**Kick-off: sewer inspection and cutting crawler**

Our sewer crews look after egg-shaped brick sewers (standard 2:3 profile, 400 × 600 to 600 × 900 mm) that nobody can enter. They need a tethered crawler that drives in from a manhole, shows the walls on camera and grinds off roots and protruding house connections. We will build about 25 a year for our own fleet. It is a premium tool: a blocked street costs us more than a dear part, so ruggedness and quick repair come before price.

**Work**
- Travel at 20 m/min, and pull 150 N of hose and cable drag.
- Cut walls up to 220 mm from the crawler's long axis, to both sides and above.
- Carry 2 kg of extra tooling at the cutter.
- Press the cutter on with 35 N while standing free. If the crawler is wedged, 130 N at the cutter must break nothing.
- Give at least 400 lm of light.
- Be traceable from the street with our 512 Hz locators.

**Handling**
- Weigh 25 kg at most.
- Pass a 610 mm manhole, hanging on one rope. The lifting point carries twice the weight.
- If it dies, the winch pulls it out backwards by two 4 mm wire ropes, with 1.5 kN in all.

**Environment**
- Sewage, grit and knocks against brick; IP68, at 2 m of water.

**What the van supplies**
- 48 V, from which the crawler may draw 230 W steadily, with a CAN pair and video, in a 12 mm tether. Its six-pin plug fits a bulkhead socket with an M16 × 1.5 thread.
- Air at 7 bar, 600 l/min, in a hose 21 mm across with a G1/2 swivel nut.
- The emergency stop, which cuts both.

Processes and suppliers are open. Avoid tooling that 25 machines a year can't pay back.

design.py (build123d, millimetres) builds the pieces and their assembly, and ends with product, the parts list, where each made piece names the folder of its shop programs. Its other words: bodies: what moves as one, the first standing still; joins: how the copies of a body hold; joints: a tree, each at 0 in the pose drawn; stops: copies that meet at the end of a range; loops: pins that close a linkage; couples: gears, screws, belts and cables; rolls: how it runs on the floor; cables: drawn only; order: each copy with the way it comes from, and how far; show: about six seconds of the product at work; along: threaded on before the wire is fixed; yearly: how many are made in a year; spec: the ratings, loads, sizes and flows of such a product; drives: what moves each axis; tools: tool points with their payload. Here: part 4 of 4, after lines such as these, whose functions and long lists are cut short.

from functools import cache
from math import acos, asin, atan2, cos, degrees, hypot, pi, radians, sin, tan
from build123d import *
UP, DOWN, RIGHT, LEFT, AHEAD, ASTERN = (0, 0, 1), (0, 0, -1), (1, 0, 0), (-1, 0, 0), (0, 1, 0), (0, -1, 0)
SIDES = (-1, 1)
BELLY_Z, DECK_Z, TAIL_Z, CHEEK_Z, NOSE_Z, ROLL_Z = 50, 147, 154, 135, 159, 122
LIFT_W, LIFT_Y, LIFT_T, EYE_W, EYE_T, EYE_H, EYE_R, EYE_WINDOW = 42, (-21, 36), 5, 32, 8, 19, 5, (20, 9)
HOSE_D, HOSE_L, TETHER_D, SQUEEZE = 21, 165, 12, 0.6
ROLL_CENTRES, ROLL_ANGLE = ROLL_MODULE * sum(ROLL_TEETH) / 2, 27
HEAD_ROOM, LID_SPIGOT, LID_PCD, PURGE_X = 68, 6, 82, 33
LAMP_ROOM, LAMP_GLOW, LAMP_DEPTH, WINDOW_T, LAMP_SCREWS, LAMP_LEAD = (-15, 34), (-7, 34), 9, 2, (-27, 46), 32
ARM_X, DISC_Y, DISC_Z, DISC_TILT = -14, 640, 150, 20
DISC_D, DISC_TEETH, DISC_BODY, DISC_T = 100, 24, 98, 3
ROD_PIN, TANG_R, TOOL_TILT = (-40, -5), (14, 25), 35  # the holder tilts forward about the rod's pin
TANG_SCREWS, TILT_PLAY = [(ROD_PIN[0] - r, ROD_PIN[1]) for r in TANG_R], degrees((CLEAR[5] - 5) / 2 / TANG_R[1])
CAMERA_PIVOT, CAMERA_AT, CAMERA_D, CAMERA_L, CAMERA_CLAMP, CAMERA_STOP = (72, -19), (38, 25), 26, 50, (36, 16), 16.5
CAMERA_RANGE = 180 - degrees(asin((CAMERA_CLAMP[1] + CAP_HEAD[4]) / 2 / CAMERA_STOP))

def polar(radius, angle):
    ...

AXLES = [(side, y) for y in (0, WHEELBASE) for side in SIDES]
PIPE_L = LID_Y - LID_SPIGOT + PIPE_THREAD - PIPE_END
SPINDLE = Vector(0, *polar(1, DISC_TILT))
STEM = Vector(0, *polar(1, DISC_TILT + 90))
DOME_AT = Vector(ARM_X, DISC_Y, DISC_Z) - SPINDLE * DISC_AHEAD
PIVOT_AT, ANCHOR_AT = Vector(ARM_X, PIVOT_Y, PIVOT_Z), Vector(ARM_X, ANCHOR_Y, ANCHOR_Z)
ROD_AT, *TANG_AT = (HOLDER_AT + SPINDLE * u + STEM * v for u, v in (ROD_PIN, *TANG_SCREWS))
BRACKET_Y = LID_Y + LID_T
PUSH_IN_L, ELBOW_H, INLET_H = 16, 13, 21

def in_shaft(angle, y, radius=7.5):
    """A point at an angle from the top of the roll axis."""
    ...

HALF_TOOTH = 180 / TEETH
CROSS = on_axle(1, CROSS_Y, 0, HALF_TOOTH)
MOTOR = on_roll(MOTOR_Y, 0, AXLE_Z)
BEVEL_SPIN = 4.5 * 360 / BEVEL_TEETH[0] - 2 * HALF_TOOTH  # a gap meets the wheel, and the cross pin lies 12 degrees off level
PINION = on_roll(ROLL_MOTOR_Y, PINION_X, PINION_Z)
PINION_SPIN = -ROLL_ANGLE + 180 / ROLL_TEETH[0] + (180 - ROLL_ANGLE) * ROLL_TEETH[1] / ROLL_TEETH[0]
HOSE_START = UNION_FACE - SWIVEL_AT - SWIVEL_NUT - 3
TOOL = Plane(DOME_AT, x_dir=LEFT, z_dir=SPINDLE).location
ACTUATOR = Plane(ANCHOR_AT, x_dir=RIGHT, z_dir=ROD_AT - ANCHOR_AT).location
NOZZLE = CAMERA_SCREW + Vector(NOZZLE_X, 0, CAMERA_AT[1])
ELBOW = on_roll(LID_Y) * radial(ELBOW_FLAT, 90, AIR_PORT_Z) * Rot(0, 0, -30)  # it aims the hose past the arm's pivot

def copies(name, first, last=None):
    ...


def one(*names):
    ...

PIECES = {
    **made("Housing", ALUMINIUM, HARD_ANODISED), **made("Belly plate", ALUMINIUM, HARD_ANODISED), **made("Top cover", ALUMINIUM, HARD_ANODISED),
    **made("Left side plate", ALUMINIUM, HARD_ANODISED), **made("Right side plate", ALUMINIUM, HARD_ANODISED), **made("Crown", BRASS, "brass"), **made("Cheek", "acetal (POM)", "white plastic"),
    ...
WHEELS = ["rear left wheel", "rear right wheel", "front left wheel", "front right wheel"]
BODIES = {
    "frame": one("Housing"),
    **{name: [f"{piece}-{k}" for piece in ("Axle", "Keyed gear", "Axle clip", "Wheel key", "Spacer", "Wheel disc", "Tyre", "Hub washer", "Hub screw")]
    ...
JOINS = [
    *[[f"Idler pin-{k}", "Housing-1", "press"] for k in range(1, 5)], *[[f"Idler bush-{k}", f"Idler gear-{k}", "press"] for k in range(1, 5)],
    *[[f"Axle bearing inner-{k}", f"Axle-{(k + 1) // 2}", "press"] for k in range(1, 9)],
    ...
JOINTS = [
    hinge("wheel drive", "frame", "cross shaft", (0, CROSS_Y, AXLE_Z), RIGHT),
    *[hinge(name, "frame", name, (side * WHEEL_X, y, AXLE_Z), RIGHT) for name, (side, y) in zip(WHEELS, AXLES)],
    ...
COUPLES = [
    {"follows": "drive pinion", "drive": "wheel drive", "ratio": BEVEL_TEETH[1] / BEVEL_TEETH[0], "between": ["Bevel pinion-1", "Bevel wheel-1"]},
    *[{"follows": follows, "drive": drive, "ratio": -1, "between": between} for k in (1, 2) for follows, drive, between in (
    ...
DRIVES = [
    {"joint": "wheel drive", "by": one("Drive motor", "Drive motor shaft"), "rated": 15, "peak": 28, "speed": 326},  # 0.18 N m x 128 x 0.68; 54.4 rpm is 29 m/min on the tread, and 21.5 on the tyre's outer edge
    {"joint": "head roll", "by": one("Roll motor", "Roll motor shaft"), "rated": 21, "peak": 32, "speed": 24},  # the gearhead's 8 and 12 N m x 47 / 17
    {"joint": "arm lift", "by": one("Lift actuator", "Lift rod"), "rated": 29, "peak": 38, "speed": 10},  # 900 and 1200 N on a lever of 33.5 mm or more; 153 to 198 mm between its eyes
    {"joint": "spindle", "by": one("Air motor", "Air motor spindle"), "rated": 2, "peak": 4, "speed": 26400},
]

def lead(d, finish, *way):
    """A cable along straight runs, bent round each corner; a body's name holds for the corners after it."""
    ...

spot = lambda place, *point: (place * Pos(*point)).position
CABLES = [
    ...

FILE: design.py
    lead(4, "blue plastic", "head", (PURGE_X, BRACKET_Y + PUSH_IN_L - 8, ROLL_Z), (PURGE_X, 428, ROLL_Z), (44, 440, 128),
         "camera", *(NOZZLE - Vector(0, CAMERA_CLAMP[1] / 2 + PUSH_IN_L + out, 0) for out in (10, -8))),  # the air tube that blows the camera's window clear
]


def put(names, way=None, travel=30):
    return {"put": names, **({"from": list(way), "travel": travel} if way else {})}


def moved(names, *path):
    return {"put": names, "path": [list(move) for move in path]}


def group(name, *steps):
    return {"group": name, "steps": list(steps)}


def bearing(name, k):
    return [f"{name} bearing outer-{k}", f"{name} bearing inner-{k}"]


def axle_steps(k, side):
    out, back = (side, 0, 0), (-side, 0, 0)
    return [
        group(f"axle {k}", put([f"Axle-{k}"]), put(bearing("Axle", 2 * k - 1), back, 30), put(bearing("Axle", 2 * k), out, 65), put([f"Gear key-{2 * k - 1}"], AHEAD, 10), put([f"Gear key-{2 * k}"], ASTERN, 10)),
        group(f"cartridge {k}", put([f"Axle carrier-{k}"]), put([f"Axle ring-{2 * k - 1}"], back, 45), put([f"Axle ring-{2 * k}"], out, 20), put([f"Axle seal-{k}"], out, 15),
              put([f"Carrier ring-{k}"], back, 12), put([f"@axle {k}"], back, 90)),
        put([f"@cartridge {k}"], out, 50), put(copies("Carrier screw", 4 * k - 3, 4 * k), out, 20),
    ]


def gear_steps(k, side):
    inboard = (-16 * side, 0, 0), (0, 0, -80)
    return [
        group(f"idler {k}", put([f"Idler gear-{k}"]), put([f"Idler bush-{k}"], (side, 0, 0), 15)), moved([f"@idler {k}"], *inboard), put([f"Idler clip-{k}"], DOWN, 55),
        moved([f"Keyed gear-{k}"], *inboard), put([f"Axle clip-{k}"], DOWN, 55),
    ]


def wheel_steps(k, side):
    out = (side, 0, 0)
    return [
        put([f"Wheel key-{k}"], AHEAD, 10),
        group(f"wheel {k}", put([f"Wheel disc-{k}"]), {"put": [f"Tyre-{k}"], "in_place": "poured"},  # the rubber is pressed and cured on the disc
              put([f"Spacer-{k}"], (-side, 0, 0), 10), put(copies("Wheel screw", 4 * k - 3, 4 * k), out, 55)),
        put([f"@wheel {k}"], out, 75), put([f"Hub washer-{k}"], out, 35), put([f"Hub screw-{k}"], out, 60),
    ]


def side_steps(k, side, plate):
    out = (side, 0, 0)
    return [
        put([f"Cross shim-{k}"], out, 30), put(bearing("Cross", k), out, 30), group(f"plug {k}", put([f"Bearing plug-{k}"]), put([f"Plug ring-{k}"], out, 12)), put([f"@plug {k}"], out, 20),
        put([plate], out, 20), put(copies("Side plate screw", 4 * k - 3, 4 * k), out, 30),
    ]


AXLE_SIDES = [(k, side) for k, (side, _) in enumerate(AXLES, 1)]
outward = lambda angle: Vector(in_shaft(angle, 0, 1)) - Vector(0, 0, ROLL_Z)
pin_way = lambda place: (place * Pos(0, 1, 0)).position - place.position

# Screws without a lock nut go in with medium thread locker, and pressed metal parts with retaining compound.
# The cross bearings are pressed on both rings at once, up to their shims, which are chosen to give the bevel pair its backlash; the plugs, flush with the walls, centre them.
# The head's three leads go through the roll shaft with their plugs on, before the air pipe, and are coupled as the lid goes on; the covers are closed last.
ORDER = [
    put(one("Housing")),
    *[step for k, side in AXLE_SIDES for step in (group(f"pin {k}", put([f"Idler pin-{k}"]), put([f"Idler ring-{k}"], (side, 0, 0), 10)), put([f"@pin {k}"], (side, 0, 0), 40))],
    put(one("Front bush"), AHEAD, 50), put(["Roll seal-1"], AHEAD, 20), put(["Roll seal-2"], AHEAD, 15), put(one("Rear bush"), ASTERN, 55),
    group("cluster", put(one("Cross sleeve")), put(one("Cross key"), (0, *polar(1, HALF_TOOTH)), 10), put(one("Bevel wheel"), RIGHT, 30), put(["Cross gear-1"], LEFT, 15), put(["Cross gear-2"], RIGHT, 15)),
    put(["@cluster"], DOWN, 80), put(one("Cross shaft"), RIGHT, 110), put(one("Cross set screw"), -pin_way(CROSS), 50),
    *side_steps(1, -1, "Left side plate-1"), *side_steps(2, 1, "Right side plate-1"),
    *[step for k, side in AXLE_SIDES for step in axle_steps(k, side)], *[step for k, side in AXLE_SIDES for step in gear_steps(k, side)],
    group("drive", put(one("Drive motor shaft", "Drive motor")), put(one("Motor bracket"), AHEAD, 30), put(copies("Drive motor screw", 1, 4), AHEAD, 30), put(one("Bevel pinion"), AHEAD, 20),
          put(one("Bevel pin"), pin_way(MOTOR * Rot(0, 0, -BEVEL_SPIN)), 25)),  # pressed on the bench with the pinion's hub in a V-block, so that no force passes the gearhead's bearings
    group("belly", put(one("Belly plate")), put(copies("Motor bracket dowel", 1, 2), UP, 10), put(["@drive"], UP, 10), put(copies("Motor bracket screw", 1, 2), UP, 70), put(one("Belly seal"), UP, 65)),
    moved(["@belly"], (0, 0, -0.3), (0, -8, -1), (0, 0, -70)), put(copies("Belly dowel", 1, 2), DOWN, 25), put(copies("Belly screw", 1, 14), DOWN, 25),

    group("pinion", put(one("Roll pinion")), put(bearing("Pinion", 1), ASTERN, 10)),
    group("roll drive", put(one("Roll bracket")), put(one("Pinion bush"), AHEAD, 12), put(["@pinion"], ASTERN, 45), put(one("Roll motor", "Roll motor shaft"), ASTERN, 30),
          put(copies("Roll motor screw", 1, 4), AHEAD, 40), put(one("Pinion pin"), pin_way(PINION * Rot(0, 0, PINION_SPIN)), 18)),
    put(["@roll drive"], UP, 50), put(copies("Roll bracket screw", 1, 4), UP, 45), moved(one("Roll gear"), -2.5 * outward(90 - ROLL_ANGLE), 9 * outward(-ROLL_ANGLE), (0, 0, 55)),
    group("roll shaft", put(one("Roll sleeve")), put(one("Roll tube"), ASTERN, 35), put(one("Roll gear key"), LEFT, 10)), put(["@roll shaft"], AHEAD, 400),
    put(one("Rear nut"), ASTERN, 45), put(one("Gear set screw"), UP, 20),
    put(one("Board tray"), UP, 40), put(copies("Short pillar", 1, 4), UP, 40), put(one("Control board"), UP, 35), put(copies("Long pillar", 1, 4), UP, 35), put(one("Drive board"), UP, 20),
    put(copies("Board screw", 1, 4), UP, 20), put(copies("Short pillar", 5, 8), ASTERN, 50), put(one("Power board"), ASTERN, 40), put(copies("Board screw", 5, 8), ASTERN, 45),
    put(["Grommet-1"], UP, 12), put(one("Fill valve", "Relief valve", "Sonde"), UP, 20), put(copies("Sonde screw", 1, 2), UP, 20), put(one("Lifting block"), UP, 20), put(copies("Lifting block screw", 1, 4), UP, 20), put(one("Valve cap"), UP, 20),
    put(one("Crown"), UP, 15), put(copies("Crown screw", 1, 4), UP, 25), put(["Cheek-1"], LEFT, 30), put(["Cheek-2"], RIGHT, 30), put(copies("Cheek screw", 1, 2), LEFT, 50), put(copies("Cheek screw", 3, 4), RIGHT, 50),

    put(one("Sleeve ring"), AHEAD, 35), put(one("Roll key"), LEFT, 10),
    group("lamp", put(one("Lamp body")), put(one("Lamp board"), AHEAD, 15), put(one("Lamp window"), AHEAD, 10), put(one("Lamp diffuser"), ASTERN, 10)),
    group("head", put(one("Head")), put(one("Thrust ring"), ASTERN, 10), put(["Grommet-2"], outward(LAMP_LEAD), 12), put(["@lamp"], outward(LAMP_LEAD), 20),
          put(one("Lamp screw"), outward(LAMP_SCREWS[0]), 25),
          put(one("Lamp guard"), outward(LAMP_SCREWS[1]), 10), put(one("Guard screw"), outward(LAMP_SCREWS[1]), 50)),
    put(["@head"], AHEAD, 35), put(one("Head nut"), AHEAD, 45),
    group("lid", put(one("Head lid")), put(one("Lid ring"), ASTERN, 10), put(one("Air pipe"), ASTERN, 12), put(one("Air elbow"), RIGHT, 12),
          put(one("Actuator socket", "Camera socket"), AHEAD, 12), put(one("Purge valve"), AHEAD, 12), put(copies("Arm bracket dowel", 1, 2), AHEAD, 8)),
    put(one("Lamp coupler") + copies("Head coupler", 1, 2), AHEAD, 35), put(["@lid"], AHEAD, PIPE_L + 10), put(copies("Lid screw", 1, 6), AHEAD, 30),
    group("union", put(one("Union block")), put(["Pipe ring-1"], AHEAD, 10), put(one("Lantern ring", "Socket ring"), AHEAD, 10), put(one("Tether socket"), ASTERN, 15), put(one("Hose adapter"), ASTERN, 15)),
    group("rear end", put(one("Rear plate")), put(["Pipe ring-2"], ASTERN, 10), put(copies("Tow eye", 1, 2), ASTERN, 15), put(["@union"], ASTERN, 30), put(copies("Union screw", 1, 4), ASTERN, 35), put(one("Rear seal"), AHEAD, 15)),
    put(["@rear end"], ASTERN, 35), put(copies("Rear plate screw", 1, 10), ASTERN, 35),
    group("cover", put(one("Top cover")), put(one("Cover seal"), DOWN, 10)), put(["@cover"], UP, 25), put(copies("Cover screw", 1, 8), UP, 25),
    group("bracket", put(one("Arm bracket")), put(["Pivot bush-1"], LEFT, 16), put(["Pivot bush-2"], RIGHT, 16)), put(["@bracket"], AHEAD, 15), put(copies("Arm bracket screw", 1, 2), AHEAD, 45),
    group("right plate", put(["Arm plate-2"]), put(one("Tilt stop", "Hose clip"), RIGHT, 15), put(one("Clip screw"), RIGHT, 15)), put(["@right plate"], AHEAD, 35),
    group("left plate", put(["Arm plate-1"]), put(one("Arm pin"), LEFT, 60)), put(["@left plate"], LEFT, 60), put(one("Arm pin clip"), DOWN, 20),
    put(one("Lift actuator", "Lift rod"), spot(ACTUATOR, 0, -1, 0) - ANCHOR_AT, 45), put(one("Anchor pin"), LEFT, 60),
    put(one("Tool holder"), SPINDLE, 50), put(one("Rod pin"), LEFT, 60), put(copies("Actuator clip", 1, 2), UP, 30),
    put(copies("Holder washer", 1, 2), LEFT, 5), put(copies("Holder screw", 1, 2), LEFT, 25), put(copies("Holder washer", 3, 4), RIGHT, 5), put(copies("Holder screw", 3, 4), RIGHT, 25),
    group("disc", put(one("Cutter disc")), *[put([f"Carbide tip-{k + 1}"], spot(TOOL, *polar(1, 360 * k / DISC_TEETH)) - DOME_AT, 8) for k in range(DISC_TEETH)]),
    group("cutter", put(one("Air motor", "Air motor spindle")), put(one("Disc key"), LEFT, 10), put(["@disc"], SPINDLE, 25), put(one("Disc nut"), SPINDLE, 15)),
    put(["@cutter"], STEM, 90), put(one("Air inlet"), RIGHT, 12), put(copies("Pinch screw", 1, 2), -SPINDLE, 28),
    group("camera", put(one("Camera bracket")), put(one("Camera"), AHEAD, 40), put(one("Camera set screw"), UP, 12),
          put(one("Air nozzle"), AHEAD, 10), put(one("Nozzle fitting"), ASTERN, 10)),
    put(["@camera"], RIGHT, 20), put(one("Camera washer"), RIGHT, 40),
    put(one("Camera nut"), DOWN, 40), put(one("Camera screw"), RIGHT, 45),  # the nut is held behind the plate, and locks the screw once the friction is set
    put(one("Actuator plug", "Camera plug"), AHEAD, 10),

    group("hood", put(one("Hood")), put(["Side lug-1"], LEFT, 10), put(["Side lug-2"], RIGHT, 10), put(copies("Lug screw", 1, 2), UP, 15)),
    put(["@hood"], UP, 115), put(copies("Hood screw", 1, 2), UP, 15), put(["Hood bolt-1"], LEFT, 20), put(["Hood bolt-2"], RIGHT, 20),
    *[step for k, side in AXLE_SIDES for step in wheel_steps(k, side)],
    group("hose", put(one("Hose fitting")), put(one("Air hose"), ASTERN, 30)), put(["@hose"], ASTERN, 30), put(one("Tether plug"), ASTERN, 20),
    put(["Tow clamp-1"], LEFT, 20), put(["Tow clamp-2"], RIGHT, 20), put(copies("Clamp screw", 1, 2), LEFT, 40), put(copies("Clamp nut", 1, 2), RIGHT, 15),
    put(copies("Rope stop", 1, 2), ASTERN, 15),
]

product = {
    "name": "Sewer inspection and cutting robot", "yearly": 25, "pieces": PIECES, "bodies": BODIES, "joins": JOINS, "joints": JOINTS, "couples": COUPLES,
    "stops": [{"joint": "camera tilt", "at": side * CAMERA_RANGE, "between": ["Camera bracket-1", "Tilt stop-1"]} for side in SIDES]
    + [{"joint": "tool tilt", "at": end, "between": ["Holder screw-1", "Arm plate-1"]} for end in (-TOOL_TILT - TILT_PLAY, TILT_PLAY)],
    "loops": [{"between": ["actuator rod", "arm"], "at": list(ROD_AT), "axis": list(RIGHT)}],
    "rolls": {"along": list(AHEAD), "wheels": [[name, f"Tyre-{k}"] for k, name in enumerate(WHEELS, 1)], "driven_by": "front left wheel"},
    "drives": DRIVES, "tools": [{"on": "Cutter disc-1", "at": [ARM_X, DISC_Y, DISC_Z], "payload_kg": 2}], "cables": CABLES, "order": ORDER,
    "show": [
        {"move": {"wheel drive": 200}, "seconds": 1.5},
        {"light": True, "seconds": 0.3},
        {"move": {"arm lift": 50, "spindle": 720}, "seconds": 1.2},
        {"move": {"head roll": 70, "spindle": 2160}, "seconds": 1.3},
        {"move": {"head roll": -70, "spindle": 4320}, "seconds": 1.8},
        {"move": {"head roll": 0, "arm lift": 0, "wheel drive": 0}, "seconds": 1.5},
    ],
    "spec": {
        "grams": 25000,
        "volts": 48, "watts": 230, "ip": 68,
        "flows": [{"of": "air", "bar": 7, "in": [0, HOSE_START - HOSE_L + 2, ROLL_Z], "out": list(spot(ELBOW, 17, 0, ELBOW_H)), "bore": 5.5}],  # a hose runs on to the air motor
        "loads": [
            {"on": "Lifting block-1", "newtons": 560, "way": list(UP), "at": [0, LIFT_Y[1] - EYE_T / 2, DECK_Z + EYE_H]},  # a little above twice the weight, on the lowering rope
            *[{"on": eye, "newtons": 750, "way": list(ASTERN)} for eye in copies("Tow eye", 1, 2)],  # the winch pulls 1.5 kN
            {"on": "Cutter disc-1", "newtons": 130, "way": list(DOWN)},
            {"joint": "wheel drive", "newton_metres": 28}, {"joint": "head roll", "newton_metres": 32},
            {"in": "Air pipe-1", "bar": 7},
        ],
    },
}
